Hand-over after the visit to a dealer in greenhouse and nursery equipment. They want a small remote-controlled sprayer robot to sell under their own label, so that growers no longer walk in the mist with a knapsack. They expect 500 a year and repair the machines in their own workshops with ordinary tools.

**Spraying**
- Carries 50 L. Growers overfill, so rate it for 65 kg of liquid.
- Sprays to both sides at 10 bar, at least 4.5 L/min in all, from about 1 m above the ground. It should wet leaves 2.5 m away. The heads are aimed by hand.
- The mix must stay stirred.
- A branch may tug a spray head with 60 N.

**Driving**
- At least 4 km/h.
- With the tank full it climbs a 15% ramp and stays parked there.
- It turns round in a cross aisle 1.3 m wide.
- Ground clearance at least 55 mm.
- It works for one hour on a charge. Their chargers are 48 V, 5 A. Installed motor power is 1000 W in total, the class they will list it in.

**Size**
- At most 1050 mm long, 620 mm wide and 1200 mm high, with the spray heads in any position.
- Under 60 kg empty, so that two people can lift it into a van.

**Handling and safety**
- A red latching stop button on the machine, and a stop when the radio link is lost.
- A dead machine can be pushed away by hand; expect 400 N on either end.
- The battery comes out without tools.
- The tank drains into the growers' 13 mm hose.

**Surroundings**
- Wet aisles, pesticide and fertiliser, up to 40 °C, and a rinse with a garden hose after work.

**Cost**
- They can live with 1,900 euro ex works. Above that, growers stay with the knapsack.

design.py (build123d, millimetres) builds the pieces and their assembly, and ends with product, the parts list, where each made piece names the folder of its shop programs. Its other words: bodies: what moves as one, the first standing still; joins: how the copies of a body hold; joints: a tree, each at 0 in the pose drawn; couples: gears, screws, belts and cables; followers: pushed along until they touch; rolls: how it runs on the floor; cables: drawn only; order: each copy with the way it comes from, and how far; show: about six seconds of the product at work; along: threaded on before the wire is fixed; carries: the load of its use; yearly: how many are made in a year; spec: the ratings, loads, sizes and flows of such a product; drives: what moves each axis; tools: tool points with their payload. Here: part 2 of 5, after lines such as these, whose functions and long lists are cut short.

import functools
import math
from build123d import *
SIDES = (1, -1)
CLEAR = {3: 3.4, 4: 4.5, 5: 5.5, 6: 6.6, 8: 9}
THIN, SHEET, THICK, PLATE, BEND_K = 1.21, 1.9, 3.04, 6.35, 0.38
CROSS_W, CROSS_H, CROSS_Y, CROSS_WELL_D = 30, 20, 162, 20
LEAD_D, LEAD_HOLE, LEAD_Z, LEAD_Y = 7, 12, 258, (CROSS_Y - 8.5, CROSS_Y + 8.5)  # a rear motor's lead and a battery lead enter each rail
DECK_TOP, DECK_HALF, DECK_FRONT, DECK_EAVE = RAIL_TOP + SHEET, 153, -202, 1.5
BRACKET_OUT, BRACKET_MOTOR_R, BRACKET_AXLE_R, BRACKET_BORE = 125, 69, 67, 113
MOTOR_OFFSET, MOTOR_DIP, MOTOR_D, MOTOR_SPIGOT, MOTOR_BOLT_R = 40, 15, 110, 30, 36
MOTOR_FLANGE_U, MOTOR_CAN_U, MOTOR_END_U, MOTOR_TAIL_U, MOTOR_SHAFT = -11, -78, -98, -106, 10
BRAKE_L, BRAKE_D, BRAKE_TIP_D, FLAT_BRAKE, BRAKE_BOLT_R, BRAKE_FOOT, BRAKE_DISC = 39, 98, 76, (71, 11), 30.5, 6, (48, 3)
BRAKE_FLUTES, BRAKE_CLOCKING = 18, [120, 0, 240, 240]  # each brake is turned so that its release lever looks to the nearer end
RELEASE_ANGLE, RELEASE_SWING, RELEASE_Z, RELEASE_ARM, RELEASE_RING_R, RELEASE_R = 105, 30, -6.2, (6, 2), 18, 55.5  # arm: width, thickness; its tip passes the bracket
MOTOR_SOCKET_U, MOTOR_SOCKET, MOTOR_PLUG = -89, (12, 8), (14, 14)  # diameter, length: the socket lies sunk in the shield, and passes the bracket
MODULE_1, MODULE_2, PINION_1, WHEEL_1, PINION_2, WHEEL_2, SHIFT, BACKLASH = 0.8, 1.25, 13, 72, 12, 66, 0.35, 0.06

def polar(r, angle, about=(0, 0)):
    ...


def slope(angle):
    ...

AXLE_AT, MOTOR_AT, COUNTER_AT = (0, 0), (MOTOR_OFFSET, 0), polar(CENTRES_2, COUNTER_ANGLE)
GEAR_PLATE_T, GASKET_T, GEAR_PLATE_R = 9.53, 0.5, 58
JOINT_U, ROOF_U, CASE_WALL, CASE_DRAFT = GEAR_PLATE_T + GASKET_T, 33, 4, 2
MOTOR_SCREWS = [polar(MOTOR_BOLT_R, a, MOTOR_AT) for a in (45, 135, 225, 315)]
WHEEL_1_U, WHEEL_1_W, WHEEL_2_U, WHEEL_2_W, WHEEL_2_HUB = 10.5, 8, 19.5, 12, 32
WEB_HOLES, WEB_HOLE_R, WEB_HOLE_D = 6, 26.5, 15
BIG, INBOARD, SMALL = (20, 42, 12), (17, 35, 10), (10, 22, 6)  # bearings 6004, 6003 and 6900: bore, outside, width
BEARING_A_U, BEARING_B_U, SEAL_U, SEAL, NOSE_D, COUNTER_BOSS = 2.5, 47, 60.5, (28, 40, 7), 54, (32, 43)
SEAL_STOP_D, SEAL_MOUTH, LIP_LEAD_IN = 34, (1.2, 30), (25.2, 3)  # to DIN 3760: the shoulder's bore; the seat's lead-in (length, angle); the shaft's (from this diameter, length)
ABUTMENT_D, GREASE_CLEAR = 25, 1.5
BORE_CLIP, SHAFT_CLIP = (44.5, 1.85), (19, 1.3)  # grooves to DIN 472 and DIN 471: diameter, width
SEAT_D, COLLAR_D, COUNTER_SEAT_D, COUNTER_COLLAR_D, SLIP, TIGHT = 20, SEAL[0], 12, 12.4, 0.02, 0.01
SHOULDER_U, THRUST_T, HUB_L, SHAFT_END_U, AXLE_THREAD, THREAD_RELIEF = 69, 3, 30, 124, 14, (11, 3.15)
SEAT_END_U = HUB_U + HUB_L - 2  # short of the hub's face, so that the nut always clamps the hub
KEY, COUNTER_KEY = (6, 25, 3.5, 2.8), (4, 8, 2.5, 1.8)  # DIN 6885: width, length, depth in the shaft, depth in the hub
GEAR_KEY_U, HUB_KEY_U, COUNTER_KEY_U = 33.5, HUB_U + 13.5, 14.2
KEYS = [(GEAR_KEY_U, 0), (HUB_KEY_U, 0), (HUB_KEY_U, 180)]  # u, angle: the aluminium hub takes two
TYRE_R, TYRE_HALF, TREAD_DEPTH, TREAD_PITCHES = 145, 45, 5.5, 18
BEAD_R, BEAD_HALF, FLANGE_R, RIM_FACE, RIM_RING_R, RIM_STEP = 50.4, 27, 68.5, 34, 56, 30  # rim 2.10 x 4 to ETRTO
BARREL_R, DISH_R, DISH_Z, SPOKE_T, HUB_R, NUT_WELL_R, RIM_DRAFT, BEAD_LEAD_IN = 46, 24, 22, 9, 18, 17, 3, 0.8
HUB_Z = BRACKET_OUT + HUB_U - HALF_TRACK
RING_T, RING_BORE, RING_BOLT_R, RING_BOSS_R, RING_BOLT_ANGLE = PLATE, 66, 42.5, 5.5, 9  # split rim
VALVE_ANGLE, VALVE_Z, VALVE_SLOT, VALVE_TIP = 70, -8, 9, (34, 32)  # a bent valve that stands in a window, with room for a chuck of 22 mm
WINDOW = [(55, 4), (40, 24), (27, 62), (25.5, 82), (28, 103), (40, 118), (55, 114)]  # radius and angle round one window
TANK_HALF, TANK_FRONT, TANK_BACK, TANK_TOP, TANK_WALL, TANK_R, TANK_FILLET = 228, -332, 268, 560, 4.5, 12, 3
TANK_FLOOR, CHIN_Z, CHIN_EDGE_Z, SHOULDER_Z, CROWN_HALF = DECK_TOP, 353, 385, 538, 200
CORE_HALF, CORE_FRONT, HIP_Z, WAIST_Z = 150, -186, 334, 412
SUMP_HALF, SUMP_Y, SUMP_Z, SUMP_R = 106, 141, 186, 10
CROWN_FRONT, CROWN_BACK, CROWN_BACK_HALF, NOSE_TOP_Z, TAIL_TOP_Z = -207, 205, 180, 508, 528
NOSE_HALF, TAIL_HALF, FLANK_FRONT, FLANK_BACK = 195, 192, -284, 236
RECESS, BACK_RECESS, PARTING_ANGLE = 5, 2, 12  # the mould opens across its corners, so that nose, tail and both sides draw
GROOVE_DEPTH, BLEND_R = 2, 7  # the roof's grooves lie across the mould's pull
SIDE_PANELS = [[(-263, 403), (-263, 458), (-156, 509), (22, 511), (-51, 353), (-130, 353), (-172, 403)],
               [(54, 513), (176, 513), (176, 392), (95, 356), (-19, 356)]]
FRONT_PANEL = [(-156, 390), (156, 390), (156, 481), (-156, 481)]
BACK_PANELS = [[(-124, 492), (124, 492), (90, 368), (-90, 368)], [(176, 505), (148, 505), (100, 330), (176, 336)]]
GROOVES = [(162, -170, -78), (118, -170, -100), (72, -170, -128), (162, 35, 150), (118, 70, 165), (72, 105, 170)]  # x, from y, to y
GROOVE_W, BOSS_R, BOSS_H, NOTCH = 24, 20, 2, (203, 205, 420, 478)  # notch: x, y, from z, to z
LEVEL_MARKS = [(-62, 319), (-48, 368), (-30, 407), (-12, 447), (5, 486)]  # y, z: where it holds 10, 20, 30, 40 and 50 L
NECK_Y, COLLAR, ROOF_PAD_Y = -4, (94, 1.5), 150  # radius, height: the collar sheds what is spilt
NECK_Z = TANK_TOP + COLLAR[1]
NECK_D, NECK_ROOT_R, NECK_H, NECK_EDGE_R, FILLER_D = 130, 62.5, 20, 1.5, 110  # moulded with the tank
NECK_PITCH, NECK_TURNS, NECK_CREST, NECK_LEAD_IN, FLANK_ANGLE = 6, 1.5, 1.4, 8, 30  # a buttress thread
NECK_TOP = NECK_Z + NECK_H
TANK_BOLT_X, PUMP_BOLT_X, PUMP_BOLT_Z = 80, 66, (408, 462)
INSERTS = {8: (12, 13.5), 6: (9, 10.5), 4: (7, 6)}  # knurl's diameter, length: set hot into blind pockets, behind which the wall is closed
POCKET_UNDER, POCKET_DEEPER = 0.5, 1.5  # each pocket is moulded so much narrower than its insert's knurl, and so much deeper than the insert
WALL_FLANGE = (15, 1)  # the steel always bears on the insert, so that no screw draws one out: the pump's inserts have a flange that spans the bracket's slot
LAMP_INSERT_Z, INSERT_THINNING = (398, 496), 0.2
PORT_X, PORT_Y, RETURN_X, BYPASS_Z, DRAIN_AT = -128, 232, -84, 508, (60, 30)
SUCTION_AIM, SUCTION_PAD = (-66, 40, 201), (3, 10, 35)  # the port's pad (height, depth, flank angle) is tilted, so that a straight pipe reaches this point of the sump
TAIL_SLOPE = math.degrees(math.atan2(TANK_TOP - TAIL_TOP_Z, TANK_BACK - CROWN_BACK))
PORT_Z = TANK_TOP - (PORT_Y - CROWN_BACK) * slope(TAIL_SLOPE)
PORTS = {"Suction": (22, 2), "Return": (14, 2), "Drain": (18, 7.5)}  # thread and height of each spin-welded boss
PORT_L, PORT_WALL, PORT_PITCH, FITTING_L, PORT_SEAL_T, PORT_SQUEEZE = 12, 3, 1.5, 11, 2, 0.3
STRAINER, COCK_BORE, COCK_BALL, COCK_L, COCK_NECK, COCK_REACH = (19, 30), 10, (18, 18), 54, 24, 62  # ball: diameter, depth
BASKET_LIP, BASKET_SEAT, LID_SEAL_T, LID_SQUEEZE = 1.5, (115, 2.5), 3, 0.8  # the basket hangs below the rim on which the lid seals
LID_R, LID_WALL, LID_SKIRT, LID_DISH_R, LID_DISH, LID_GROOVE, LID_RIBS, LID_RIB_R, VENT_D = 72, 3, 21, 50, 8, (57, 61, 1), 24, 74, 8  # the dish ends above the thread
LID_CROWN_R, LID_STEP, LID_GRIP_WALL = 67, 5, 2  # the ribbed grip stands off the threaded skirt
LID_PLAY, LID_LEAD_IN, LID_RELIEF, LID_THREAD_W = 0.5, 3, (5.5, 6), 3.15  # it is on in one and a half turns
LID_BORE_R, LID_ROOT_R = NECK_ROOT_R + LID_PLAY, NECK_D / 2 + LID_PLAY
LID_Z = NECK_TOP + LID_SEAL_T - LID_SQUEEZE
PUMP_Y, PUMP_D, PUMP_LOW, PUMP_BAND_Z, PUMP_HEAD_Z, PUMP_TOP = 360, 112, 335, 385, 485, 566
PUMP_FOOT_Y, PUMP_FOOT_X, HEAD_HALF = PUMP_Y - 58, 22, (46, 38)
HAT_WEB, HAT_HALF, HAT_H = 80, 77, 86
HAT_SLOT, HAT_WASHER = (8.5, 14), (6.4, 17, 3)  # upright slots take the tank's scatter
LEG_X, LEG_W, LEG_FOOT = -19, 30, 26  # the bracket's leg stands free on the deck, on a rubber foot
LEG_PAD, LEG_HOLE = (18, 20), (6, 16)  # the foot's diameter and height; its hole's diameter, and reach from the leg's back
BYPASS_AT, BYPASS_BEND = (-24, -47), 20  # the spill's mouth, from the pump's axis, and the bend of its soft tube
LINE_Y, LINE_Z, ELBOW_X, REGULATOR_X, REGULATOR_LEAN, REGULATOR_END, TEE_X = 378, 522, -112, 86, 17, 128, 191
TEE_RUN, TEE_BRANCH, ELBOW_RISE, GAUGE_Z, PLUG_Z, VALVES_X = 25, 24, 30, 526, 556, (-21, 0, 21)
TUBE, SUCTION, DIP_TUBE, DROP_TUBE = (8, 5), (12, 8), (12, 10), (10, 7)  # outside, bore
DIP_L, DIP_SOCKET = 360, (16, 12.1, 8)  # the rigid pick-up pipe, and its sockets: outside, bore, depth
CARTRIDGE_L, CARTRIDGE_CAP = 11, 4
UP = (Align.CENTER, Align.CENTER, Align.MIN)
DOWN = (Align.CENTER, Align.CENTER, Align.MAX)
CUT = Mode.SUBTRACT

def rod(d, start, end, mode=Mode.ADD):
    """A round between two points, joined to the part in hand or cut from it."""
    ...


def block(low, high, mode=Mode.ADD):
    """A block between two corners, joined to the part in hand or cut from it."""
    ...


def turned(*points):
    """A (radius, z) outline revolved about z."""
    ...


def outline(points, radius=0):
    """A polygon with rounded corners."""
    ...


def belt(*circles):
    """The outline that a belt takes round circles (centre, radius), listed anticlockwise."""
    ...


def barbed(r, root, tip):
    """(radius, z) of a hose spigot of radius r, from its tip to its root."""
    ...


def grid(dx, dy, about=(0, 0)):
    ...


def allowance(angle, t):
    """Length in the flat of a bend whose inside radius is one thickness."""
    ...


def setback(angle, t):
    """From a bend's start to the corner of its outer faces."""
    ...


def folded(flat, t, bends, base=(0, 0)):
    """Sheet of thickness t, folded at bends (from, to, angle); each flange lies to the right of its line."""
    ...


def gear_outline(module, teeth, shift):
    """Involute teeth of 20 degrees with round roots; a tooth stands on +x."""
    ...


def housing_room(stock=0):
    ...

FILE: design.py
def make_grease():
    """The case's fill for life, two fifths of its free room, as it is packed beside the gears before the plate goes on."""
    with BuildPart() as grease:
        add(housing_room())
        for at, module, teeth, shift in ((AXLE_AT, MODULE_2, WHEEL_2, -SHIFT), (COUNTER_AT, MODULE_1, WHEEL_1, -SHIFT), (MOTOR_AT, MODULE_1, PINION_1, SHIFT)):
            with Locations(at):
                Hole(tip_radius(module, teeth, shift) + GREASE_CLEAR)
    return grease.part.solids().sort_by(SortBy.VOLUME)[-1]


def keyseat(shaft_d, key, u, angle=0):
    """Cuts a key's seat into the shaft in hand, at an angle from its +x side."""
    with BuildSketch(Plane((*polar(shaft_d / 2 - key[2], angle), u), x_dir=(0, 0, 1), z_dir=(*polar(1, angle), 0))) as seat:
        SlotOverall(key[1], key[0])
    extrude(seat.sketch, key[0], mode=CUT)


def keyed_bore(d, key, count=1):
    with BuildSketch() as bore:
        Circle(d / 2)
        with PolarLocations(0, count):
            Rectangle(d / 2 + key[3], key[0], align=(Align.MIN, Align.CENTER))
    return bore.sketch.face()


def output_shaft_profile():
    """(radius, u) from the gear's end to the thread's."""
    inboard, seat, journal, collar, screw = (INBOARD[0] + TIGHT) / 2, (SEAT_D - SLIP) / 2, (BIG[0] + TIGHT) / 2, COLLAR_D / 2, AXLE_THREAD / 2
    step_u, collar_u = BEARING_A_U + INBOARD[2], BEARING_B_U + BIG[2]
    return [(inboard - 0.5, BEARING_A_U), (inboard, BEARING_A_U + 0.5), (inboard, step_u), (seat - 0.3, step_u), (seat, step_u + 0.8), (seat, BEARING_B_U), (journal, BEARING_B_U + 0.5),
            (journal, collar_u), (ABUTMENT_D / 2, collar_u), (collar, SEAL_U), (collar, SHOULDER_U - LIP_LEAD_IN[1]), (LIP_LEAD_IN[0] / 2, SHOULDER_U), (seat, SHOULDER_U),
            (seat, SEAT_END_U - 0.5), (seat - 0.5, SEAT_END_U), (screw, SEAT_END_U), (screw, SHAFT_END_U - 1.4), (screw - 1.4, SHAFT_END_U)]


def output_shaft_grooves():
    """(diameter, from u, width): the circlip's groove and the thread's relief."""
    return [(SHAFT_CLIP[0], WHEEL_2_U - SHAFT_CLIP[1], SHAFT_CLIP[1]), (THREAD_RELIEF[0], SEAT_END_U, THREAD_RELIEF[1])]


def make_output_shaft():
    with BuildPart() as shaft:
        with BuildSketch(Plane.XZ):
            add(outline([(0, BEARING_A_U), *output_shaft_profile(), (0, SHAFT_END_U)]))
            for d, u, width in output_shaft_grooves():
                with Locations((d / 2, u)):
                    Rectangle(5, width, align=Align.MIN, mode=CUT)
        revolve(axis=Axis.Z)
        for u, angle in KEYS:
            keyseat(SEAT_D, KEY, u, angle)
    return shaft.part


def tip_radius(module, teeth, shift):
    return module * (teeth / 2 + 1 + shift)


PINION_2_U = (WHEEL_1_U + WHEEL_1_W, ROOF_U - 1)


def countershaft_profile():
    journal, seat, tip = (SMALL[0] + TIGHT) / 2, COUNTER_SEAT_D / 2 + TIGHT, tip_radius(MODULE_2, PINION_2, SHIFT)
    start, end = GEAR_PLATE_T - SMALL[2], ROOF_U + SMALL[2]
    return [(journal - 0.5, start), (journal, start + 0.5), (journal, GEAR_PLATE_T), (seat - 0.3, GEAR_PLATE_T), (seat, GEAR_PLATE_T + 0.3), (seat, PINION_2_U[0]),
            (tip, PINION_2_U[0]), (tip, PINION_2_U[1]), (COUNTER_COLLAR_D / 2, PINION_2_U[1]), (COUNTER_COLLAR_D / 2, ROOF_U), (journal, ROOF_U), (journal, end - 0.5), (journal - 0.5, end)]


def make_countershaft():
    profile = countershaft_profile()
    with BuildPart() as shaft:
        with BuildSketch(Plane.XZ):
            add(outline([(0, profile[0][1]), *[(min(r, COUNTER_COLLAR_D / 2), u) for r, u in profile if (r, u) != profile[7]], (0, profile[-1][1])]))
        revolve(axis=Axis.Z)
        extrude(Pos(0, 0, PINION_2_U[0]) * gear_outline(MODULE_2, PINION_2, SHIFT), PINION_2_U[1] - PINION_2_U[0], dir=(0, 0, 1))
        keyseat(COUNTER_SEAT_D, COUNTER_KEY, COUNTER_KEY_U)
    return shaft.part


def lead_in(d, z, way):
    """Chamfers a bore's mouth in the part in hand; way: 1 where the bore runs on to +z."""
    add(turned((0, z), (d / 2 + 0.5, z), (d / 2, z + way * 0.5), (0, z + way * 0.5)), mode=CUT)


def make_first_wheel():
    with BuildPart() as wheel:
        extrude(gear_outline(MODULE_1, WHEEL_1, -SHIFT), WHEEL_1_W, dir=(0, 0, 1))
        extrude(keyed_bore(COUNTER_SEAT_D, COUNTER_KEY), WHEEL_1_W, dir=(0, 0, 1), mode=CUT)
        lead_in(COUNTER_SEAT_D, WHEEL_1_W, -1)
    return wheel.part


WHEEL_2_L = BEARING_B_U - WHEEL_2_U
WHEEL_2_NOSE = [(BIG[0] / 2 + 3.5, WHEEL_2_L), (WHEEL_2_HUB / 2, WHEEL_2_L - 1.5)]  # the hub bears on the inner ring only
WEB_HOLE_AT = [polar(WEB_HOLE_R, (k + 0.5) * 360 / WEB_HOLES) for k in range(WEB_HOLES)]


def make_output_wheel():
    with BuildPart() as wheel:
        extrude(gear_outline(MODULE_2, WHEEL_2, -SHIFT), WHEEL_2_W, dir=(0, 0, 1))
        add(turned((0, 0), (0, WHEEL_2_L), *WHEEL_2_NOSE, (WHEEL_2_HUB / 2, 0)))
        extrude(keyed_bore(SEAT_D, KEY), WHEEL_2_L, dir=(0, 0, 1), mode=CUT)
        lead_in(SEAT_D, WHEEL_2_L, -1)
        with Locations(*WEB_HOLE_AT):
            Hole(WEB_HOLE_D / 2)
    return wheel.part


BRAKE_SCREWS = [polar(BRAKE_BOLT_R, a) for a in (15, 135, 255)]


def make_motor_flange():
    r = BRACKET_BORE / 2 - 0.2  # it pilots the drive in its bracket
    with BuildPart() as flange:
        add(turned((5.2, 4), (MOTOR_SPIGOT / 2 - 0.5, 4), ((MOTOR_SPIGOT - SLIP) / 2, 3.5), ((MOTOR_SPIGOT - SLIP) / 2, 0), (r - 0.5, 0), (r, -0.5), (r, MOTOR_FLANGE_U + 1), (r - 1, MOTOR_FLANGE_U),
                   (15, MOTOR_FLANGE_U), (15, -13), (5.03, -13), (5.03, -4), (5.2, -4)))
        with Locations(*[(x - MOTOR_OFFSET, y) for x, y in MOTOR_SCREWS]):
            Cylinder(6 / 2, 9, align=DOWN, mode=CUT)
    return flange.part


def make_motor_stator():
    r = MOTOR_D / 2
    with BuildPart() as stator:
        add(turned((r - 2.5, MOTOR_FLANGE_U), (r, MOTOR_FLANGE_U), (r, MOTOR_CAN_U), (r - 2.5, MOTOR_CAN_U)))
        with BuildSketch(Plane.XY.offset(MOTOR_FLANGE_U - 10)):  # four magnets
            Circle(r - 2.5)
            Circle(r - 11, mode=CUT)
            Rectangle(MOTOR_D, 16, mode=CUT)
            Rectangle(16, MOTOR_D, mode=CUT)
        extrude(amount=-36)
    return stator.part


MOTOR_SOCKET_PLANE = Plane((-MOTOR_D / 2, 0, MOTOR_SOCKET_U), x_dir=(0, 0, 1), z_dir=(-1, 0, 0))


def keyed_nose():
    with BuildSketch() as nose:
        Circle(MOTOR_SOCKET[0] / 2)
        with Locations((MOTOR_SOCKET[0] / 2, 0)):
            Rectangle(3, 2, mode=CUT)
    return nose.sketch.face()


def make_motor_shield():
    r = MOTOR_D / 2
    with BuildPart() as shield:
        add(turned((r - 4, MOTOR_CAN_U), (r + 1, MOTOR_CAN_U), (r + 1, MOTOR_CAN_U - 3), (r, MOTOR_CAN_U - 3.5), (r, MOTOR_END_U + 4), (r - 4, MOTOR_END_U), (5.03, MOTOR_END_U),
                   (5.03, MOTOR_END_U + 12), (15, MOTOR_END_U + 12), (15, MOTOR_END_U + 9), (r - 4, MOTOR_END_U + 9)))
        with Locations(*[(*p, MOTOR_END_U) for p in BRAKE_SCREWS]):
            Cylinder(4 / 2, 8, align=UP, mode=CUT)
        with BuildSketch(MOTOR_SOCKET_PLANE):
            Circle(MOTOR_PLUG[0] / 2 + 1)
        extrude(amount=-MOTOR_SOCKET[1] - 3)
        extrude(MOTOR_SOCKET_PLANE * keyed_nose(), -MOTOR_SOCKET[1], mode=CUT)
    return shield.part


def make_motor_plug():
    """Four poles: two for the motor, two for its brake."""
    r, length = MOTOR_PLUG[0] / 2, MOTOR_PLUG[1]
    with BuildPart() as plug:
        add(turned((0, 0), (r, 0), (r, length - 5), (LEAD_D / 2 + 1, length), (0, length)))
        extrude(keyed_nose(), 0.5 - MOTOR_SOCKET[1])
    return plug.part


def make_motor_rotor():
    r = MOTOR_SHAFT / 2
    with BuildPart() as rotor:
        add(turned((0, MOTOR_TAIL_U), (r - 0.5, MOTOR_TAIL_U), (r, MOTOR_TAIL_U + 0.5), (r, MOTOR_END_U + 12.1), (7, MOTOR_END_U + 12.1), (7, -83), (14, -83), (14, -69), (36, -66), (38, -57),
                   (43, -57), (43, -21), (38, -21), (36, -15), (7, -15), (7, -13.1), (r, -13.1), (r, 6), (4, 7), (4, WHEEL_1_U), (0, WHEEL_1_U)))
        extrude(Pos(0, 0, WHEEL_1_U - 0.5) * gear_outline(MODULE_1, PINION_1, SHIFT), WHEEL_1_W + 0.5, dir=(0, 0, 1))
        block((r - 1, -r, MOTOR_TAIL_U), (r, r, MOTOR_END_U - 1), CUT)  # flat for the brake's disc
    return rotor.part


def make_brake(capped):
    """Spring-applied, flat or in its cap; it stands on the motor's end shield and points to -z."""
    r, tip, flat, room = BRAKE_D / 2, BRAKE_TIP_D / 2, FLAT_BRAKE[0] / 2, BRAKE_DISC[0] / 2 + 1.5
    cap = [(r, 0), (r, -12), (tip + 2, -BRAKE_L + 3), (tip - 2, -BRAKE_L), (0, -BRAKE_L), (0, -BRAKE_L + 3), (10, -BRAKE_L + 3)]
    disc = [(flat, 0), (flat, 2 - FLAT_BRAKE[1]), (flat - 1, -FLAT_BRAKE[1]), (0, -FLAT_BRAKE[1]), (0, 1.5 - FLAT_BRAKE[1]), (10, 1.5 - FLAT_BRAKE[1])]
    with BuildPart() as brake:
        add(turned((room, 0), *(cap if capped else disc), (10, -BRAKE_DISC[1] - 1.7), (room, -BRAKE_DISC[1] - 1.7)))
        with Locations(*BRAKE_SCREWS):
            Hole(CLEAR[4] / 2)
        with Locations(*[(*p, -BRAKE_FOOT) for p in BRAKE_SCREWS]):
            Cylinder(3.75, BRAKE_L, align=DOWN, mode=CUT)
        with BuildSketch(Plane.XY.offset(RELEASE_Z + 0.1)):  # the release lever's slot, whose ends are its stops
            Circle(RELEASE_RING_R + 0.1)
            add(outline([(0, 0), polar(BRAKE_D, RELEASE_ANGLE - RELEASE_SWING), polar(BRAKE_D, RELEASE_ANGLE)]))
            with PolarLocations(0, 2, RELEASE_ANGLE - RELEASE_SWING, RELEASE_SWING, endpoint=True):
                Rectangle(BRAKE_D, RELEASE_ARM[0], align=(Align.MIN, Align.CENTER))
        extrude(amount=-RELEASE_ARM[1] - 0.2, mode=CUT)
        if capped:
            with BuildPart(mode=Mode.PRIVATE) as flute:
                with BuildSketch(Plane.XZ):
                    add(outline([(r - 1.5, -13), (r + 1, -13), (tip + 4, 4 - BRAKE_L), (tip + 1.5, 4 - BRAKE_L)]))
                extrude(amount=0.9, both=True)
            with PolarLocations(0, BRAKE_FLUTES):
                add(flute.part, mode=CUT)
    return brake.part


def make_brake_lever(capped):
    """The brake's hand release: its ring climbs three ramps, lifts the armature, and stays in a detent until it is turned back. The ramps are left out"""
    wide, thick = RELEASE_ARM
    with BuildPart() as lever:
        with BuildSketch(Plane.XY.offset(RELEASE_Z)):
            Circle(RELEASE_RING_R)
            Rectangle(RELEASE_R - 1, wide, RELEASE_ANGLE, align=(Align.MIN, Align.CENTER))
            Circle(RELEASE_RING_R - 7, mode=CUT)
        extrude(amount=-thick)
        with BuildSketch(Plane.XY.offset(RELEASE_Z if capped else -1.5)), PolarLocations(RELEASE_R, 1, RELEASE_ANGLE):  # its grip
            RectangleRounded(5 if capped else 14, wide + 1, 2, align=(Align.MAX, Align.CENTER))
        extrude(amount=-24 if capped else 2 - FLAT_BRAKE[1])
    return lever.part

def make_brake_disc():
    with BuildPart() as disc:
        with BuildSketch(Plane.XY.offset(-1.5)):
            Circle(BRAKE_DISC[0] / 2)
            Circle(MOTOR_SHAFT / 2, mode=CUT)
            with Locations((MOTOR_SHAFT / 2, 0)):
                Rectangle(2, MOTOR_SHAFT)
        extrude(amount=-BRAKE_DISC[1])
    return disc.part


# ================================================================ Wheel
DISH_SLOPE = (RIM_FACE - 1.5 - DISH_Z) / (RIM_RING_R - DISH_R)


def spoke_underside(r):
    return DISH_Z - SPOKE_T + (r - DISH_R) * DISH_SLOPE


def rim_body(stock=0):
    """The rim as cast, with stock on the faces that are turned."""
    lean, seat = slope(RIM_DRAFT), HUB_Z + HUB_L
    low, face, barrel_top = -BEAD_HALF - stock, RIM_FACE + stock, spoke_underside(BARREL_R - 1)
    bore = [(SEAT_D / 2 - 2 * stock - 0.5, seat + stock), (SEAT_D / 2 - 2 * stock + 0.5, HUB_Z - stock)] if stock else [(SEAT_D / 2, seat), (SEAT_D / 2, HUB_Z)]
    with BuildPart() as rim:
        with BuildSketch(Plane.XZ):
            add(outline([(FLANGE_R + stock * 1.4, BEAD_HALF - stock), (FLANGE_R + stock, face), (RIM_RING_R + 0.5, face), (RIM_RING_R, RIM_FACE - 1.5), (DISH_R, DISH_Z),
                         (NUT_WELL_R + 1, DISH_Z), (NUT_WELL_R, seat + stock), *bore, (HUB_R - 1, HUB_Z - stock), (HUB_R, seat - 5), (DISH_R, spoke_underside(DISH_R)),
                         (BARREL_R - 1, barrel_top), (BARREL_R - 1 + (barrel_top - low) * lean * 0.7, low), (BEAD_R + stock * 1.1, low), (BEAD_R + stock * 2.6, BEAD_HALF - stock)]))
        revolve(axis=Axis.Z)
        with BuildPart(mode=Mode.PRIVATE) as boss:  # for a screw of the ring
            extrude(Pos(0, 0, low) * belt(((RING_BOLT_R, 0), RING_BOSS_R), ((BEAD_R, 0), RING_BOSS_R + 1.5)), barrel_top + 1 - low, dir=(0, 0, 1), taper=-2)
            Cylinder(BEAD_R - 1, 4 * RIM_FACE, mode=Mode.INTERSECT)
        with PolarLocations(0, 3, RING_BOLT_ANGLE):
            add(boss.part)
        with BuildSketch(Plane.XY.offset(RIM_STEP)) as windows:
            with BuildLine():
                corner = [polar(*p) for p in WINDOW]
                for k in (0, 2, 4):
                    ThreePointArc(*corner[k:k + 3])
                ThreePointArc(corner[6], polar(WINDOW[0][0], 60), corner[0])
            make_face()
            fillet(windows.vertices(), 3)
        with BuildPart(mode=Mode.PRIVATE) as window:
            extrude(windows.sketch, RIM_FACE - RIM_STEP + 3, dir=(0, 0, 1), taper=-RIM_DRAFT)
            with BuildPart(mode=Mode.PRIVATE) as through:
                extrude(windows.sketch, RIM_STEP - DISH_Z + SPOKE_T + 2, dir=(0, 0, -1), taper=RIM_DRAFT)
                add(turned((0, 0), (BARREL_R - 3.2, 0), (BARREL_R, RIM_STEP), (0, RIM_STEP)), mode=Mode.INTERSECT)
            add(through.part)
        with PolarLocations(0, 3):
            add(window.part, mode=CUT)
        with BuildSketch(Plane((*polar(BARREL_R - 2, VALVE_ANGLE), 0), x_dir=(*polar(1, VALVE_ANGLE + 90), 0), z_dir=(*polar(1, VALVE_ANGLE), 0))):  # slot for the valve
            add(belt(((0, -BEAD_HALF - 5), VALVE_SLOT / 2 + 1), ((0, VALVE_Z), VALVE_SLOT / 2)))
        extrude(amount=12, mode=CUT)
    return rim.part


RING_SCREWS = [polar(RING_BOLT_R, RING_BOLT_ANGLE + 120 * k) for k in range(3)]
RING_TAP_DEPTH = 16


def make_rim():
    with BuildPart() as rim:
        add(rim_body())
        extrude(Pos(0, 0, HUB_Z) * keyed_bore(SEAT_D, KEY, 2), HUB_L, dir=(0, 0, 1), mode=CUT)
        lead_in(SEAT_D, HUB_Z, 1)
        add(turned((BEAD_R - BEAD_LEAD_IN - 1, -BEAD_HALF - 1), (BEAD_R + 1, -BEAD_HALF - 1), (BEAD_R + 1, BEAD_LEAD_IN + 1 - BEAD_HALF)), mode=CUT)
        with Locations(*[(*p, -BEAD_HALF) for p in RING_SCREWS]):
            Cylinder(6 / 2, RING_TAP_DEPTH, align=UP, mode=CUT)
            Cylinder(5 / 2, RING_TAP_DEPTH + 3, align=UP, mode=CUT)
    return rim.part


def rim_ring_flat():
    with BuildSketch() as flat:
        Circle(FLANGE_R)
        Circle(RING_BORE / 2, mode=CUT)
        with Locations(*RING_SCREWS):
            Circle(CLEAR[6] / 2, mode=CUT)
    return flat.sketch.face()


def make_rim_ring():
    with BuildPart() as ring:
        extrude(rim_ring_flat(), RING_T, dir=(0, 0, 1))
    return ring.part


def both_ways(half):
    return half + [(r, -z) for r, z in half[::-1]]


def tyre_body():
    crown, neck, corner = TYRE_R - TREAD_DEPTH, (FLANGE_R + 1, RIM_FACE + 1), (TYRE_R - 26, TYRE_HALF - 9.5)
    with BuildPart() as body:
        with BuildSketch(Plane.XZ):
            with BuildLine():
                Polyline((BEAD_R, 0), (BEAD_R, BEAD_HALF), (FLANGE_R + 0.4, BEAD_HALF), neck)
                ThreePointArc(neck, (98, TYRE_HALF - 1.5), corner)
                Polyline(corner, (crown - 10, 28), (crown - 3.4, 19), (crown, 8.5), (crown, 0))
                mirror(about=Plane.XZ)
            make_face()
        revolve(axis=Axis.Z)
    return body.part


def tyre_room(inset=0):
    half = [(BEAD_R + inset, BEAD_HALF - 8), (FLANGE_R + 2, BEAD_HALF - 6), (75 + inset, 31), (87, 37), (101, 38), (115, 32.5), (126 - inset / 2, 23), (TYRE_R - TREAD_DEPTH - 5.5 - inset, 9)]
    return turned(*both_ways([(r, z - inset) for r, z in half]))


def make_tyre():
    cross = [(-15, 14), (-7, 14), (-5, 6), (5, 6), (7, 14), (15, 14), (11, 0)]  # the X of a middle lug: along the tread, across it
    hook = [(-14, 18), (-5, 18), (-4, 25), (4, 25), (5, 18), (14, 18), (12, 39), (4, 39), (3, 31), (-3, 31), (-4, 39), (-12, 39)]
    tread = [(TYRE_R, 11), (TYRE_R - 3.5, 23), (TYRE_R - 11, 33), (TYRE_R - 22, 41), (FLANGE_R, 41)]
    step = 360 / TREAD_PITCHES
    with BuildPart() as lugs:
        for turn, shape in ((0, cross + [(-a, -b) for a, b in cross]), (step / 2, hook), (step / 2, [(a, -b) for a, b in hook])):
            extrude(Rot(0, 0, turn) * (Plane.YZ.offset(TYRE_R - 28) * outline(shape)), 30, dir=(*polar(1, turn), 0))
        add(Rot(0, 0, 180) * turned(*both_ways(tread)), mode=Mode.INTERSECT)
        for turn in (step / 4, -step / 4):  # ribs on the side walls
            for s in SIDES:
                extrude(Rot(0, 0, turn) * (Plane.XZ * outline([(103, s * 40), (114, s * 35), (114, s * (TYRE_HALF - 3)), (103, s * TYRE_HALF)])), 2.5, both=True)
    with BuildPart() as tyre:
        add(tyre_body())
        for s in SIDES:  # scuff rings
            add(turned((95, s * 41), (98, s * 41), (98, s * (TYRE_HALF - 0.5)), (95, s * (TYRE_HALF - 0.5))))
        with PolarLocations(0, TREAD_PITCHES, step / 10):
            add(lugs.part)
        add(tyre_room(), mode=CUT)
    return tyre.part


def make_inner_tube():
    knee = polar(VALVE_TIP[0], VALVE_ANGLE)
    with BuildPart() as tube:
        add(tyre_room())
        add(tyre_room(1.2), mode=CUT)
        rod(7, (*polar(BEAD_R + 0.6, VALVE_ANGLE), VALVE_Z), (*knee, VALVE_Z))
        rod(7.7, (*knee, VALVE_Z - 4), (*knee, VALVE_TIP[1]))  # Schrader
        rod(2, (*polar(BEAD_R + 2, VALVE_ANGLE), VALVE_Z), (*knee, VALVE_Z), CUT)
        rod(3, (*knee, VALVE_Z - 2), (*knee, VALVE_TIP[1]), CUT)
    return tube.part


# ================================================================ Tank
def rounded_block(low, high, facets, radius, inset):
    """A block with facets (three points each, on both sides), its edges rounded, inset from its faces."""
    middle = (Vector(low) + Vector(high)) / 2
    with BuildPart() as body:
        with Locations(middle):
            Box(*(b - a - 2 * radius for a, b in zip(low, high)))
        for facet in facets:
            for s in SIDES:
                a, b, c = (Vector(s * x, y, z) for x, y, z in facet)
                out = (b - a).cross(c - a)
                split(bisect_by=Plane(a, z_dir=out if out.dot(a - middle) > 0 else -out).offset(-radius), keep=Keep.BOTTOM)
        offset(amount=radius - inset, kind=Kind.ARC)
    return body.part


def creases(shape, where=lambda point: True):
    """The edges at which a shape's faces meet at an angle."""
    faces = {}
    for face in shape.faces():
        for edge in face.edges():
            faces.setdefault(edge, []).append(face)
    return [e for e, f in faces.items() if len(f) == 2 and where(e @ 0.5) and f[0].normal_at(e @ 0.5).get_angle(f[1].normal_at(e @ 0.5)) > 3]


def sunk(plane, shape, depth, inset):
    """A recess with walls at 45 degrees in the face that plane lies in. It follows the wall inward by inset."""
    with BuildPart() as recess:
        with BuildSketch(plane.offset(0.5 - inset)):
            add(shape)
            offset(amount=0.5 + inset * slope(22.5))
        extrude(amount=-depth - 0.5, taper=45)
        fillet(recess.faces().sort_by(Axis(plane.origin, plane.z_dir))[0].edges(), TANK_FILLET + inset)
    return recess.part


def round_pad(plane, r, high, inset):
    """A low pad on the face that plane lies in, blended in at its foot; the wall's inside follows it more gently."""
    flank = [(r + 2, -0.5), (r + 2, 0), *([(r - 4.5, high)] if inset else [(r + 0.5, 0.1 * high), (r - 0.8, 0.4 * high), (r - 2, high)])]
    return turned((0, -0.5), *flank, (0, high)).moved(plane.offset(-inset).location)


def suction_pad(inset):
    """A wedge on the tail's slope, whose face is square to the pick-up pipe."""
    _, deep, flank = SUCTION_PAD
    r = BOSS_R - 2 - inset * slope(45 - flank / 2)
    return turned((0, -deep), (r + deep * slope(flank), -deep), (r, 0), (0, 0)).moved(TANK_PORTS["Suction"].offset(-inset).location)


def lamp_insert_places():
    return [Plane((s * (TANK_HALF + TAIL_HALF) / 2, (FLANK_BACK + TANK_BACK) / 2, z), z_dir=(s * (TANK_BACK - FLANK_BACK), TANK_HALF - TAIL_HALF, 0)) for s in SIDES for z in LAMP_INSERT_Z]


def tank_insert_places():
    """The inserts' places, by thread size."""
    return {8: [Plane((x, y, TANK_FLOOR), z_dir=(0, 0, -1)) for x, y in grid(TANK_BOLT_X, CROSS_Y)],
            6: [Plane((s * PUMP_BOLT_X, TANK_BACK - BACK_RECESS, z), z_dir=(0, 1, 0)) for s in SIDES for z in PUMP_BOLT_Z],
            4: lamp_insert_places()}


def port_plane(x=PORT_X):
    return Plane((x, PORT_Y, PORT_Z), x_dir=(1, 0, 0), z_dir=(0, math.sin(math.radians(TAIL_SLOPE)), math.cos(math.radians(TAIL_SLOPE))))


SUCTION_AT = port_plane().offset(SUCTION_PAD[0]).origin
TANK_PORTS = {"Suction": Plane(SUCTION_AT, z_dir=SUCTION_AT - Vector(SUCTION_AIM)), "Return": Plane((RETURN_X, TANK_BACK, BYPASS_Z), z_dir=(0, 1, 0)),
              "Drain": Plane((*DRAIN_AT, SUMP_Z), x_dir=(1, 0, 0), z_dir=(0, 0, -1))}


def port_hole(name):
    return PORTS[name][0] + 2 * PORT_WALL


def port_seal(name):
    return PORTS[name][0], port_hole(name), PORT_SEAL_T


def top_grooves():
    return [outline([(s * x + k * GROOVE_W / 2, y) for k, y in ((-1, y0), (1, y0), (1, y1), (-1, y1))], 8) for s in SIDES for x, y0, y1 in GROOVES]


def insert_pocket(d, wall=0):
    """An insert's pocket as moulded, or the boss that the wall makes round it; z = 0 is the tank's face."""
    r, length, skin = (INSERTS[d][0] - POCKET_UNDER) / 2, INSERTS[d][1] + POCKET_DEEPER, wall - INSERT_THINNING
    if not wall:
        return turned((0, 0), (r, 0), (r, 0.6 - length), (r - 0.6, -length), (0, -length))
    with BuildPart() as boss:
        add(turned((0, 0), (r + skin + 1.2, 0), (r + skin + 1.2, -wall + 0.2), (r + skin, -wall - 1), (r + skin, -length - skin), (0, -length - skin)))
        fillet(boss.edges().sort_by(Axis.Z)[0], skin)
    return boss.part


def insert_body(d):
    """Two bands of opposed knurl, a waist between them, and a pilot that enters the cold pocket. The knurl's teeth are left out"""
    knurl, length = INSERTS[d][0] / 2, INSERTS[d][1]
    waist, band = knurl - POCKET_UNDER / 2, length / 3
    return turned((0, 0), (knurl, 0), (knurl, -band), (waist, -band), (waist, -1.5 * band), (knurl, -1.5 * band), (knurl, -2.5 * band), (waist - 0.1, -2.6 * band), (waist - 0.1, -length), (0, -length))


def thread_turns(r_root, r_tip, tip, flank, z, turns):
    """A section with a square underside at z, swept up a right-handed helix from the +x side in lengths of half a turn."""
    section = Plane.XZ * outline([(r_root, 0), (r_tip, 0), (r_tip, tip), (r_root, tip + (r_tip - r_root) * slope(flank))])
    half_turn = Solid.sweep(section, Wire([Edge.make_helix(NECK_PITCH, NECK_PITCH / 2, r_tip)]), is_frenet=True)
    return [Pos(0, 0, z + k * NECK_PITCH / 2) * Rot(0, 0, 180 * k) * half_turn for k in range(round(2 * turns))]


NECK_THREAD_Z = NECK_TOP - NECK_LEAD_IN - NECK_TURNS * NECK_PITCH


def neck_body(inset):
    """The neck's outside with its thread, or the room in it, which flares where the wall turns into the roof."""
    r, top, roof = NECK_ROOT_R - inset, NECK_TOP - inset, NECK_Z - inset
    flare = [(r + inset, roof - 1), (r + inset, roof), (r + 0.35 * inset, roof + 0.35 * inset), (r, NECK_Z)] if inset else [(r, roof - 1)]
    with BuildPart() as neck:
        add(turned((0, roof - 1), *flare, (r, top), (0, top)))
        fillet(neck.edges().filter_by(GeomType.CIRCLE).sort_by(Axis.Z)[-1], NECK_EDGE_R)
        if not inset:
            for length in thread_turns(r - 0.5, NECK_D / 2, NECK_CREST, FLANK_ANGLE, NECK_THREAD_Z, NECK_TURNS):
                add(length)
    return Pos(0, NECK_Y) * neck.part


@functools.cache
def tank_body(inset):
    """The tank as a solid, inset from its outer faces."""
    w, top, floor = TANK_HALF, TANK_TOP, TANK_FLOOR
    crown = [[(0, CROWN_FRONT, top), (w, CROWN_FRONT, top), (0, TANK_FRONT, NOSE_TOP_Z)], [(0, CROWN_BACK, top), (w, CROWN_BACK, top), (0, TANK_BACK, TAIL_TOP_Z)],
             [(w, 0, SHOULDER_Z), (w, 1, SHOULDER_Z), (CROWN_HALF, 0, top)], [(w, -140, SHOULDER_Z), (w, FLANK_FRONT, 478), (CROWN_HALF, CROWN_FRONT, top)],
             [(w, 141, 542), (w, FLANK_BACK, 502), (CROWN_BACK_HALF, CROWN_BACK, top)]]
    nose_corner, tail_corner = [(w, FLANK_FRONT, 0), (w, FLANK_FRONT, 1), (NOSE_HALF, TANK_FRONT, 0)], [(w, FLANK_BACK, 0), (w, FLANK_BACK, 1), (TAIL_HALF, TANK_BACK, 0)]
    chin, hip = [(w, 0, CHIN_EDGE_Z), (w, 1, CHIN_EDGE_Z), (196, 0, CHIN_Z)], [(w, 0, HIP_Z), (w, 1, HIP_Z), (CORE_HALF, 0, floor)]
    draw = (w - CORE_HALF) * slope(PARTING_ANGLE)
    arches = [[(w, -102, floor), (w, -184, CHIN_EDGE_Z), (CORE_HALF, -102 - draw, floor)], [(w, 88, floor), (w, 122, HIP_Z), (CORE_HALF, 88 + draw, floor)]]
    front, back = Plane.XZ.offset(-TANK_FRONT), Plane((0, TANK_BACK, 0), x_dir=(-1, 0, 0), z_dir=(0, 1, 0))
    recesses = [sunk(front, outline(FRONT_PANEL, 12), RECESS, inset), sunk(back, outline(BACK_PANELS[0], 10), BACK_RECESS, inset)]
    roof = Plane.XY.offset(top)
    recesses += [sunk(roof, shape, GROOVE_DEPTH, inset) for shape in top_grooves()]
    pads = [round_pad(roof.shift_origin((0, y, top)), *size, inset) for y, size in ((NECK_Y, COLLAR), (ROOF_PAD_Y, (BOSS_R, BOSS_H)))]
    for s in SIDES:
        side = Plane((s * w, 0, 0), x_dir=(0, s, 0), z_dir=(s, 0, 0))
        recesses += [sunk(side, outline([(s * y, z) for y, z in panel], 8), RECESS, inset) for panel in SIDE_PANELS]
        recesses += [sunk(back, outline([(s * x, z) for x, z in BACK_PANELS[1]], 8), BACK_RECESS, inset)]
        recesses += [Pos(s * (NOTCH[0] + 50), NOTCH[1] + 50, (NOTCH[2] + NOTCH[3]) / 2) * rounded_block((-50, -50, (NOTCH[2] - NOTCH[3]) / 2), (50, 50, (NOTCH[3] - NOTCH[2]) / 2), [], 3, -inset)]
        pads += [round_pad(Plane((s * 144, TANK_BACK - BACK_RECESS, 366), z_dir=(0, 1, 0)), BOSS_R, BOSS_H, inset)]
    pads += [round_pad(port_plane(-PORT_X), BOSS_R, BOSS_H, inset), suction_pad(inset)]
    with BuildPart() as body:
        add(rounded_block((-w, TANK_FRONT, CHIN_Z), (w, TANK_BACK, top), crown + [nose_corner, tail_corner, chin], TANK_R, inset))
        block((-w - 1, 100, floor), (w + 1, TANK_BACK + 1, WAIST_Z), CUT)
        add(split(rounded_block((-w, 40, floor), (w, TANK_BACK, 460), [tail_corner, hip], TANK_R, inset), Plane.XY.offset(WAIST_Z), Keep.BOTTOM, mode=Mode.PRIVATE))
        add(rounded_block((-w, -200, floor), (w, 140, 450), arches, TANK_R, inset))  # the flank between the wheels
        block((-SUMP_HALF, TANK_FRONT, floor), (SUMP_HALF, CORE_FRONT + 2 * TANK_R, CHIN_Z + inset), CUT)
        add(rounded_block((-CORE_HALF, CORE_FRONT, floor), (CORE_HALF, 0, 400), [], TANK_R, inset))
        add(rounded_block((-SUMP_HALF, -SUMP_Y, SUMP_Z), (SUMP_HALF, SUMP_Y, 400), [], SUMP_R, inset))
        for where in (lambda p: abs(p.X) < SUMP_HALF + 1 and abs(p.Y) < SUMP_Y + 1, lambda p: p.Y < 0, lambda p: p.Y > 0):
            fillet(creases(body.part, where), TANK_FILLET + inset)
        add(recesses, mode=CUT)
        fillet(creases(body.part), BLEND_R - inset)
        add(pads)
        add(neck_body(inset))
        add([plane.location * insert_pocket(d, inset) for d, places in tank_insert_places().items() for plane in places], mode=CUT)
    return body.part


def level_marks():
    return [Solid.make_box(2, 12, 1.6, Plane(origin=(TANK_HALF - 0.5, y, z))) for y, z in LEVEL_MARKS]


def make_tank():
    outside, room, marks = tank_body(0), tank_body(TANK_WALL), level_marks()
    with BuildPart() as tank:
        add(outside)
        with Locations((0, NECK_Y, NECK_TOP)):
            CounterBoreHole(FILLER_D / 2, BASKET_SEAT[0] / 2, BASKET_SEAT[1], 2 * TANK_WALL)
        add(room, mode=CUT)
        add(marks, mode=CUT)
        add([plane.location * insert_body(d) for d, places in tank_insert_places().items() for plane in places], mode=CUT)  # what the hot knurls melt
        add([Solid.make_cylinder(port_hole(name) / 2, 3 * TANK_WALL, plane.offset(-2 * TANK_WALL)) for name, plane in TANK_PORTS.items()], mode=CUT)
    return tank.part


def make_insert(d, flanged=False):
    with BuildPart() as insert:
        add(insert_body(d))
        if flanged:
            Cylinder(WALL_FLANGE[0] / 2, WALL_FLANGE[1], align=UP)
        Hole(d / 2)
    return insert.part


def make_tank_boss(name):
    """z = 0 is the tank's face, to which its flange is welded."""
    d, high = PORTS[name]
    r = port_hole(name) / 2
    with BuildPart() as boss:
        add(turned((d / 2, high), (r + 2.5, high), (r + 2.5, 0), (r, 0), (r, high - PORT_L + 0.8), (r - 0.8, high - PORT_L), (d / 2, high - PORT_L)))
    return boss.part


def lid_underside():
    """(radius, z) as moulded, from the grip's edge to the vent; z = 0 is the seal's seat."""
    mouth, web, grip = LID_LEAD_IN - LID_SKIRT, LID_WALL - LID_STEP - LID_GRIP_WALL, LID_R - LID_GRIP_WALL
    return [(grip + 0.5, -LID_SKIRT), (grip, web), (LID_CROWN_R + 0.2, web), (LID_CROWN_R, -LID_SKIRT), (LID_ROOT_R + 0.2, -LID_SKIRT), (LID_ROOT_R + 0.1, mouth - 1),
            (LID_BORE_R - mouth * slope(0.55), mouth), (LID_BORE_R, 0), (LID_DISH_R + LID_WALL, 0), (LID_DISH_R + LID_WALL - 2, -LID_DISH), (VENT_D / 2, -LID_DISH)]


def lid_body():
    r, (inner, outer, deep), shoulder = LID_R, LID_GROOVE, LID_WALL - LID_STEP
    groove = [(inner, LID_WALL), (inner + deep, LID_WALL - deep), (outer - deep, LID_WALL - deep), (outer, LID_WALL)]
    with BuildPart() as lid:
        with BuildSketch(Plane.XZ):
            add(outline(lid_underside() + [(VENT_D / 2 + 0.1, LID_WALL - LID_DISH), (LID_DISH_R - 1.5, LID_WALL - LID_DISH), (LID_DISH_R + 0.5, LID_WALL), *groove, (LID_CROWN_R - 1.5, LID_WALL),
                                           (LID_CROWN_R, LID_WALL - 1.5), (LID_CROWN_R + 0.1, shoulder), (r - 1, shoulder), (r, shoulder - 1), (r + 0.5, -LID_SKIRT + 3),
                                           (LID_RIB_R + 0.45, -LID_SKIRT + 2.5), (LID_RIB_R + 0.5, -LID_SKIRT)]))
        revolve(axis=Axis.Z)
        with BuildPart(mode=Mode.PRIVATE) as rib:  # grip ribs
            with BuildSketch(Plane.XY.offset(-LID_SKIRT + 1)):
                with Locations((r - 1.3, 0)):
                    RectangleRounded(LID_RIB_R - r + 1.3, 8, 1.2, align=(Align.MIN, Align.CENTER))
            extrude(amount=LID_SKIRT + shoulder - 2.2, taper=1.5)
        with PolarLocations(0, LID_RIBS, 180 / LID_RIBS):
            add(rib.part)
    return lid.part


# The seal lifts the lid's thread against the underside of the neck's
LID_THREAD_Z = NECK_THREAD_Z - LID_Z - NECK_PITCH - SLIP


def make_lid():
    with BuildPart() as lid:
        add(lid_body())
        with BuildSketch(Plane.XZ):  # the thread's relief
            with Locations((LID_BORE_R - 1, -LID_RELIEF[0])):
                Rectangle(LID_ROOT_R - LID_BORE_R + 1.1, LID_RELIEF[1], align=(Align.MIN, Align.MAX))
        revolve(axis=Axis.Z, mode=CUT)
        for length in thread_turns(LID_BORE_R - 0.5, LID_ROOT_R, LID_THREAD_W, 0, LID_THREAD_Z, NECK_TURNS + 1):
            add(length, mode=CUT)
    return lid.part


def lid_seal_flat():
    with BuildSketch() as flat:
        Circle(LID_BORE_R + 0.5)  # wedged between the lid's skirt and its dish
        Circle(LID_DISH_R + LID_WALL - 0.5, mode=CUT)
    return flat.sketch.face()


def make_lid_seal():
    with BuildPart() as seal:
        extrude(lid_seal_flat(), LID_SEAL_T, dir=(0, 0, 1))
    return seal.part


def make_basket():
    r, lip = FILLER_D / 2 - 0.5, BASKET_SEAT[0] / 2 - 0.5
    with BuildPart() as basket:  # its mesh is drawn as slots
        add(turned((r - 1.5, BASKET_LIP), (lip, BASKET_LIP), (lip, 0), (r, 0), (r - 12, -110), (0, -110), (0, -108.5), (r - 13.4, -108.5)))
        with Locations((0, 0, -65)), PolarLocations(r - 7, 24):
            Box(16, 2, 70, mode=CUT)
    return basket.part


def make_vent():
    with BuildPart() as vent:
        add(turned((2, -LID_WALL - 2), (VENT_D / 2 - 0.5, -LID_WALL - 2), (VENT_D / 2 + 0.4, -LID_WALL), (VENT_D / 2, -LID_WALL), (VENT_D / 2, 0), (9, 0), (9, 2), (7, 3.5), (2, 3.5)))
    return vent.part


NIPPLE_END = -FITTING_L - 13


def socket(bore, root, tip):
    """(radius, z) of a socket for the pick-up pipe, from the passage round its tip to its root."""
    outside, seat, deep = DIP_SOCKET
    floor = tip + math.copysign(deep, root - tip)
    return [(bore / 2, floor), (seat / 2, floor), (seat / 2, tip), (outside / 2, tip), (outside / 2, root)]


def make_tank_fitting(name):
    """It screws into a boss, with a socket or a barb for the tube inside the tank, and a seat for a push-in cartridge."""
    d, tube = PORTS[name][0], SUCTION if name == "Suction" else TUBE
    nipple = socket(tube[1], -FITTING_L, NIPPLE_END) if name == "Suction" else [(tube[1] / 2, NIPPLE_END), *barbed(DROP_TUBE[1] / 2 + 0.15, -FITTING_L, NIPPLE_END)]
    with BuildPart() as fitting:
        add(turned(*nipple, (d / 2, -FITTING_L), (d / 2, 0), (d / 2 + 3.5, 0), (d / 2 + 3.5, 3), (d / 2, 3),
                   (d / 2, CARTRIDGE_L + 3), (tube[0] / 2 + 1.5, CARTRIDGE_L + 3), (tube[0] / 2 + 1.5, 3), (tube[1] / 2, 3)))
        with BuildSketch(Plane.XY.offset(3)):
            RegularPolygon(d / 2 + 1, 6, major_radius=False)
            Circle(d / 2 - 0.5, mode=CUT)
        extrude(amount=7)
    return fitting.part


def make_drain_cock():
    """It hangs under the sump along +z, with a barb for a 13 mm hose; its stem looks to the left side."""
    r, (ball, z) = PORTS["Drain"][0] / 2, COCK_BALL
    with BuildPart() as cock:
        add(turned((COCK_BORE / 2, -FITTING_L), (r, -FITTING_L), (r, 0), (r + 4, 0), (r + 4, z + 10), (r, z + 14), *barbed(6.5, z + 14, COCK_L)[::-1], (COCK_BORE / 2, COCK_L)))
        with BuildSketch():
            RegularPolygon(r + 4.5, 6, major_radius=False)
            Circle(r, mode=CUT)
        extrude(amount=7)
        rod(16, (r, 0, z), (COCK_NECK, 0, z))
        block((COCK_NECK - 3, -8, z), (COCK_NECK, 8, z + 8), CUT)  # a quarter turn between two stops
        with Locations((0, 0, z)):
            Sphere(ball / 2 + 0.03, mode=CUT)
        rod(8.06, (0, 0, z), (COCK_NECK, 0, z), CUT)
    return cock.part


def make_drain_lever():
    """The ball's centre is at the origin, and it stands shut."""
    with BuildPart() as lever:
        rod(16, (COCK_NECK - 2.9, 0, 0), (COCK_NECK + 0.1, 0, 0))
        block((0, 0, 0), (COCK_REACH, 8, 8), Mode.INTERSECT)
        rod(16, (COCK_NECK + 0.1, 0, 0), (COCK_NECK + 3, 0, 0))
        Sphere(COCK_BALL[0] / 2)
        rod(8, (0, 0, 0), (COCK_REACH, 0, 0))
        rod(COCK_BORE, (0, -COCK_BALL[0], 0), (0, COCK_BALL[0], 0), CUT)
        with BuildSketch(Plane.YZ.offset(COCK_REACH)):
            add(belt(((0, 0), 8), ((36, 0), 5)))
        extrude(amount=7)
    return lever.part


def make_dip_tube():
    return make_tube(DIP_TUBE[0], (DIP_TUBE[0] - DIP_TUBE[1]) / 2, DIP_L)


def make_strainer():
    r, length = STRAINER[0] / 2, STRAINER[1]
    with BuildPart() as strainer:  # it passes the suction boss; its gauze is drawn as slots
        add(turned(*socket(SUCTION[1], length - 2, length + DIP_SOCKET[2]), (r, length - 3), (r, 0), (0, 0), (0, 1.5), (r - 1.5, 1.5), (r - 1.5, length - 4), (SUCTION[1] / 2, length - 2)))
        with Locations((0, 0, 10)), PolarLocations(r - 1, 8):
            Box(4, 3.5, 15, mode=CUT)
    return strainer.part


# ================================================================ Pump and plumbing
HAT_DEPTH, HAT_Z = PUMP_FOOT_Y - (TANK_BACK - BACK_RECESS + WALL_FLANGE[1]), sum(PUMP_BOLT_Z) / 2


def pump_bracket_flat():
    """A hat: its web takes the pump's foot, its leg reaches under the pump and carries the weight, and its brims hold it to the tank's inserts."""
    bend, back = allowance(90, SHEET), setback(90, SHEET)
    knee = HAT_WEB / 2 - back + bend / 2
    brim = knee + bend + HAT_DEPTH - 2 * back
    along_brim = lambda x: brim + bend / 2 + x - HAT_WEB / 2 - SHEET
    rows, heel = [z - HAT_Z for z in PUMP_BOLT_Z], DECK_TOP + LEG_PAD[1] - HAT_Z + back - bend / 2
    with BuildSketch() as flat:
        RectangleRounded(2 * along_brim(HAT_HALF), HAT_H, 5)
        with Locations((LEG_X, 0)):
            RectangleRounded(LEG_W, LEG_FOOT - back + bend / 2 - heel, 4, align=(Align.CENTER, Align.MAX))
        with Locations((LEG_X, heel + back - bend / 2 - LEG_HOLE[1])):
            Circle(LEG_HOLE[0] / 2, mode=CUT)
        with Locations(*[(s * PUMP_FOOT_X, y) for s in SIDES for y in rows]):
            Circle(CLEAR[6] / 2, mode=CUT)
        with Locations(*[(s * along_brim(PUMP_BOLT_X), y) for s in SIDES for y in rows]):
            RectangleRounded(*HAT_SLOT, 3, mode=CUT)
        with Locations(*[(s * (knee + brim) / 2, y) for s in SIDES for y in (-26, -6)]):
            SlotOverall(14, 6, mode=CUT)
    hat = [((s * x, -s * HAT_H / 2), (s * x, s * HAT_H / 2), angle) for x, angle in ((brim, -90), (knee, 90)) for s in SIDES]
    return flat.sketch.face(), [((LEG_X - LEG_W / 2, heel), (LEG_X + LEG_W / 2, heel), -90), *hat]


def make_pump_bracket():
    flat, bends = pump_bracket_flat()
    with BuildPart() as bracket:
        add(folded(flat, SHEET, bends))
    return bracket.part


PUMP_FOOT_HOLES = [(s * PUMP_FOOT_X, PUMP_FOOT_Y - PUMP_Y, z) for s in SIDES for z in PUMP_BOLT_Z]


def make_pump_motor():
    r = PUMP_D / 2
    with BuildPart() as motor:
        add(turned((0, PUMP_BAND_Z + 3), (r, PUMP_BAND_Z + 3), (r, PUMP_HEAD_Z), (0, PUMP_HEAD_Z)))
        block((-32, PUMP_FOOT_Y - PUMP_Y, HAT_Z - 38), (32, -30, HAT_Z + 38))
        rod(84, (0, 0, PUMP_BAND_Z), (0, 0, PUMP_HEAD_Z), CUT)
        for x, y, z in PUMP_FOOT_HOLES:
            rod(6, (x, y, z), (x, y + 12, z), CUT)
    return motor.part


def make_pump_shield():
    r = PUMP_D / 2
    with BuildPart() as shield:
        add(turned((6.03, PUMP_BAND_Z - 9), (r - 5, PUMP_BAND_Z - 9), (r - 5, PUMP_BAND_Z - 3), (r + 0.5, PUMP_BAND_Z - 3), (r + 0.5, PUMP_BAND_Z + 3), (42, PUMP_BAND_Z + 3), (42, PUMP_BAND_Z + 7),
                   (38, PUMP_BAND_Z + 7), (38, PUMP_BAND_Z + 3), (6.03, PUMP_BAND_Z + 3)))
    return shield.part

def make_pump_cowl():
    r = PUMP_D / 2 - 1
    with BuildPart() as cowl:
        add(turned((0, PUMP_LOW), (r - 3, PUMP_LOW), (r, PUMP_LOW + 3), (r, PUMP_BAND_Z - 3), (r - 4, PUMP_BAND_Z - 3), (r - 4, PUMP_LOW + 3), (0, PUMP_LOW + 3)))
        with Locations((0, 0, PUMP_LOW)), PolarLocations(r + 8, 8, 22.5):
            Cylinder(10, 36, align=UP, mode=CUT)
        with Locations((0, 0, PUMP_LOW)), PolarLocations(30, 12):
            Box(26, 4, 8, mode=CUT)
    return cowl.part


def make_pump_rotor():
    with BuildPart() as rotor:  # armature, fan and swash plate
        add(turned((0, PUMP_LOW + 14), (42, PUMP_LOW + 14), (42, PUMP_LOW + 17), (12, PUMP_LOW + 30), (6, PUMP_LOW + 30), (6, PUMP_BAND_Z + 3.1), (13, PUMP_BAND_Z + 3.1), (13, PUMP_BAND_Z + 22),
                   (41, PUMP_BAND_Z + 28), (41, PUMP_HEAD_Z - 12), (9, PUMP_HEAD_Z - 6), (9, PUMP_HEAD_Z - 0.1), (6, PUMP_HEAD_Z - 0.1), (6, PUMP_HEAD_Z + 8), (26, PUMP_HEAD_Z + 8), (26, PUMP_HEAD_Z + 24), (0, PUMP_HEAD_Z + 24)))
        split(bisect_by=Plane((0, 0, PUMP_HEAD_Z + 16), z_dir=(slope(8), 0, 1)), keep=Keep.BOTTOM)
    return rotor.part


PORT_OFF = LINE_Y - PUMP_Y
REGULATOR_SCREWS = [(PORT_OFF + s * 15, LINE_Z - s * 12) for s in SIDES]
SPILL_AT, SPILL_D = polar(12, 90 - REGULATOR_LEAN), 4  # the flange's second port, from the line


def make_pump_head():
    """Three plungers and their valves lie in it; its passages are drawn straight."""
    r, (hx, hy) = PUMP_D / 2, HEAD_HALF
    with BuildPart() as head:
        add(turned((0, PUMP_HEAD_Z), (r, PUMP_HEAD_Z), (r, PUMP_HEAD_Z + 6), (r - 4, PUMP_HEAD_Z + 10), (42, PUMP_HEAD_Z + 12), (38, LINE_Z - 8), (0, LINE_Z - 8)))
        with BuildSketch(Plane.XY.offset(LINE_Z - 18)):
            RectangleRounded(2 * hx, 2 * hy, 3)
        extrude(amount=38)
        with BuildSketch(Plane.XY.offset(LINE_Z + 20)):
            RectangleRounded(2 * hx - 20, 2 * hy - 10, 8)
        extrude(amount=PUMP_TOP - LINE_Z - 26)
        for x, y in grid(hx - 9, hy - 9):  # tie bolts
            rod(15, (x, y, PUMP_HEAD_Z + 8), (x, y, PUMP_TOP - 10))
            rod(10, (x, y, PUMP_TOP - 10), (x, y, PUMP_TOP - 4))
        for x in VALVES_X:  # valve chambers
            rod(20, (x, -hy + 10, PLUG_Z), (x, hy + 2, PLUG_Z))
            rod(12, (x, hy - 6, PLUG_Z), (x, hy + 2, PLUG_Z), CUT)
        rod(22, (0, hy - 2, GAUGE_Z), (0, hy + 10, GAUGE_Z))
        mouth, knee = Vector(*BYPASS_AT, BYPASS_Z), Vector(0, BYPASS_AT[1], BYPASS_Z)
        rod(14, (0, -hy + 4, BYPASS_Z), knee)
        rod(16, knee + Vector(9, 0, 0), mouth)
        add(turned((0, PUMP_HEAD_Z), (6.03, PUMP_HEAD_Z), (6.03, PUMP_HEAD_Z + 7), (28, PUMP_HEAD_Z + 7), (28, PUMP_HEAD_Z + 22), (0, PUMP_HEAD_Z + 22)), mode=CUT)
        rod(8, (-hx, PORT_OFF, LINE_Z), (hx, PORT_OFF, LINE_Z), CUT)
        rod(16, (-hx, PORT_OFF, LINE_Z), (12 - hx, PORT_OFF, LINE_Z), CUT)
        rod(13.16, (0, hy - 2, GAUGE_Z), (0, hy + 10, GAUGE_Z), CUT)  # G1/4
        rod(3, (0, PORT_OFF, GAUGE_Z - 2), (0, hy, GAUGE_Z - 2), CUT)
        rod(TUBE[0] + 3, mouth, mouth + Vector(CARTRIDGE_L, 0, 0), CUT)
        y, z = PORT_OFF + SPILL_AT[0], LINE_Z + SPILL_AT[1]
        gallery = [Vector(hx, y, z), Vector(0, y, z), Vector(0, 5 - hy, z), Vector(0, 5 - hy, BYPASS_Z), knee, mouth]
        for a, b, d in zip(gallery, gallery[1:], (SPILL_D, SPILL_D + 0.2) * 3):  # from the regulator's spill to the bypass
            rod(d, a, b + (b - a).normalized() * SPILL_D / 2, CUT)
        for y, z in REGULATOR_SCREWS:
            rod(5, (hx, y, z), (hx - 12, y, z), CUT)
    return head.part


def make_valve_plug():
    with BuildPart() as plug:
        add(turned((0, -7), (6, -7), (6, 0), (8.5, 0), (8.5, 2.5), (7.5, 3.5), (0, 3.5)))
        with BuildSketch(Plane.XY.offset(3.5)):
            RegularPolygon(3, 6, major_radius=False)
        extrude(amount=-5, mode=CUT)
    return plug.part


STEM_PLANE = Plane((REGULATOR_X, LINE_Y, LINE_Z), x_dir=(1, 0, 0), z_dir=(0, math.sin(math.radians(REGULATOR_LEAN)), math.cos(math.radians(REGULATOR_LEAN))))
STEM_L, SPINDLE_D, SPINDLE_PITCH, HANDWHEEL_GAP = 76, 10, 1.5, 3
BONNET_Z, BONNET_SCREWS, SPILL_Z = (13, 21), [(0, s * 21) for s in SIDES], 28  # along the stem
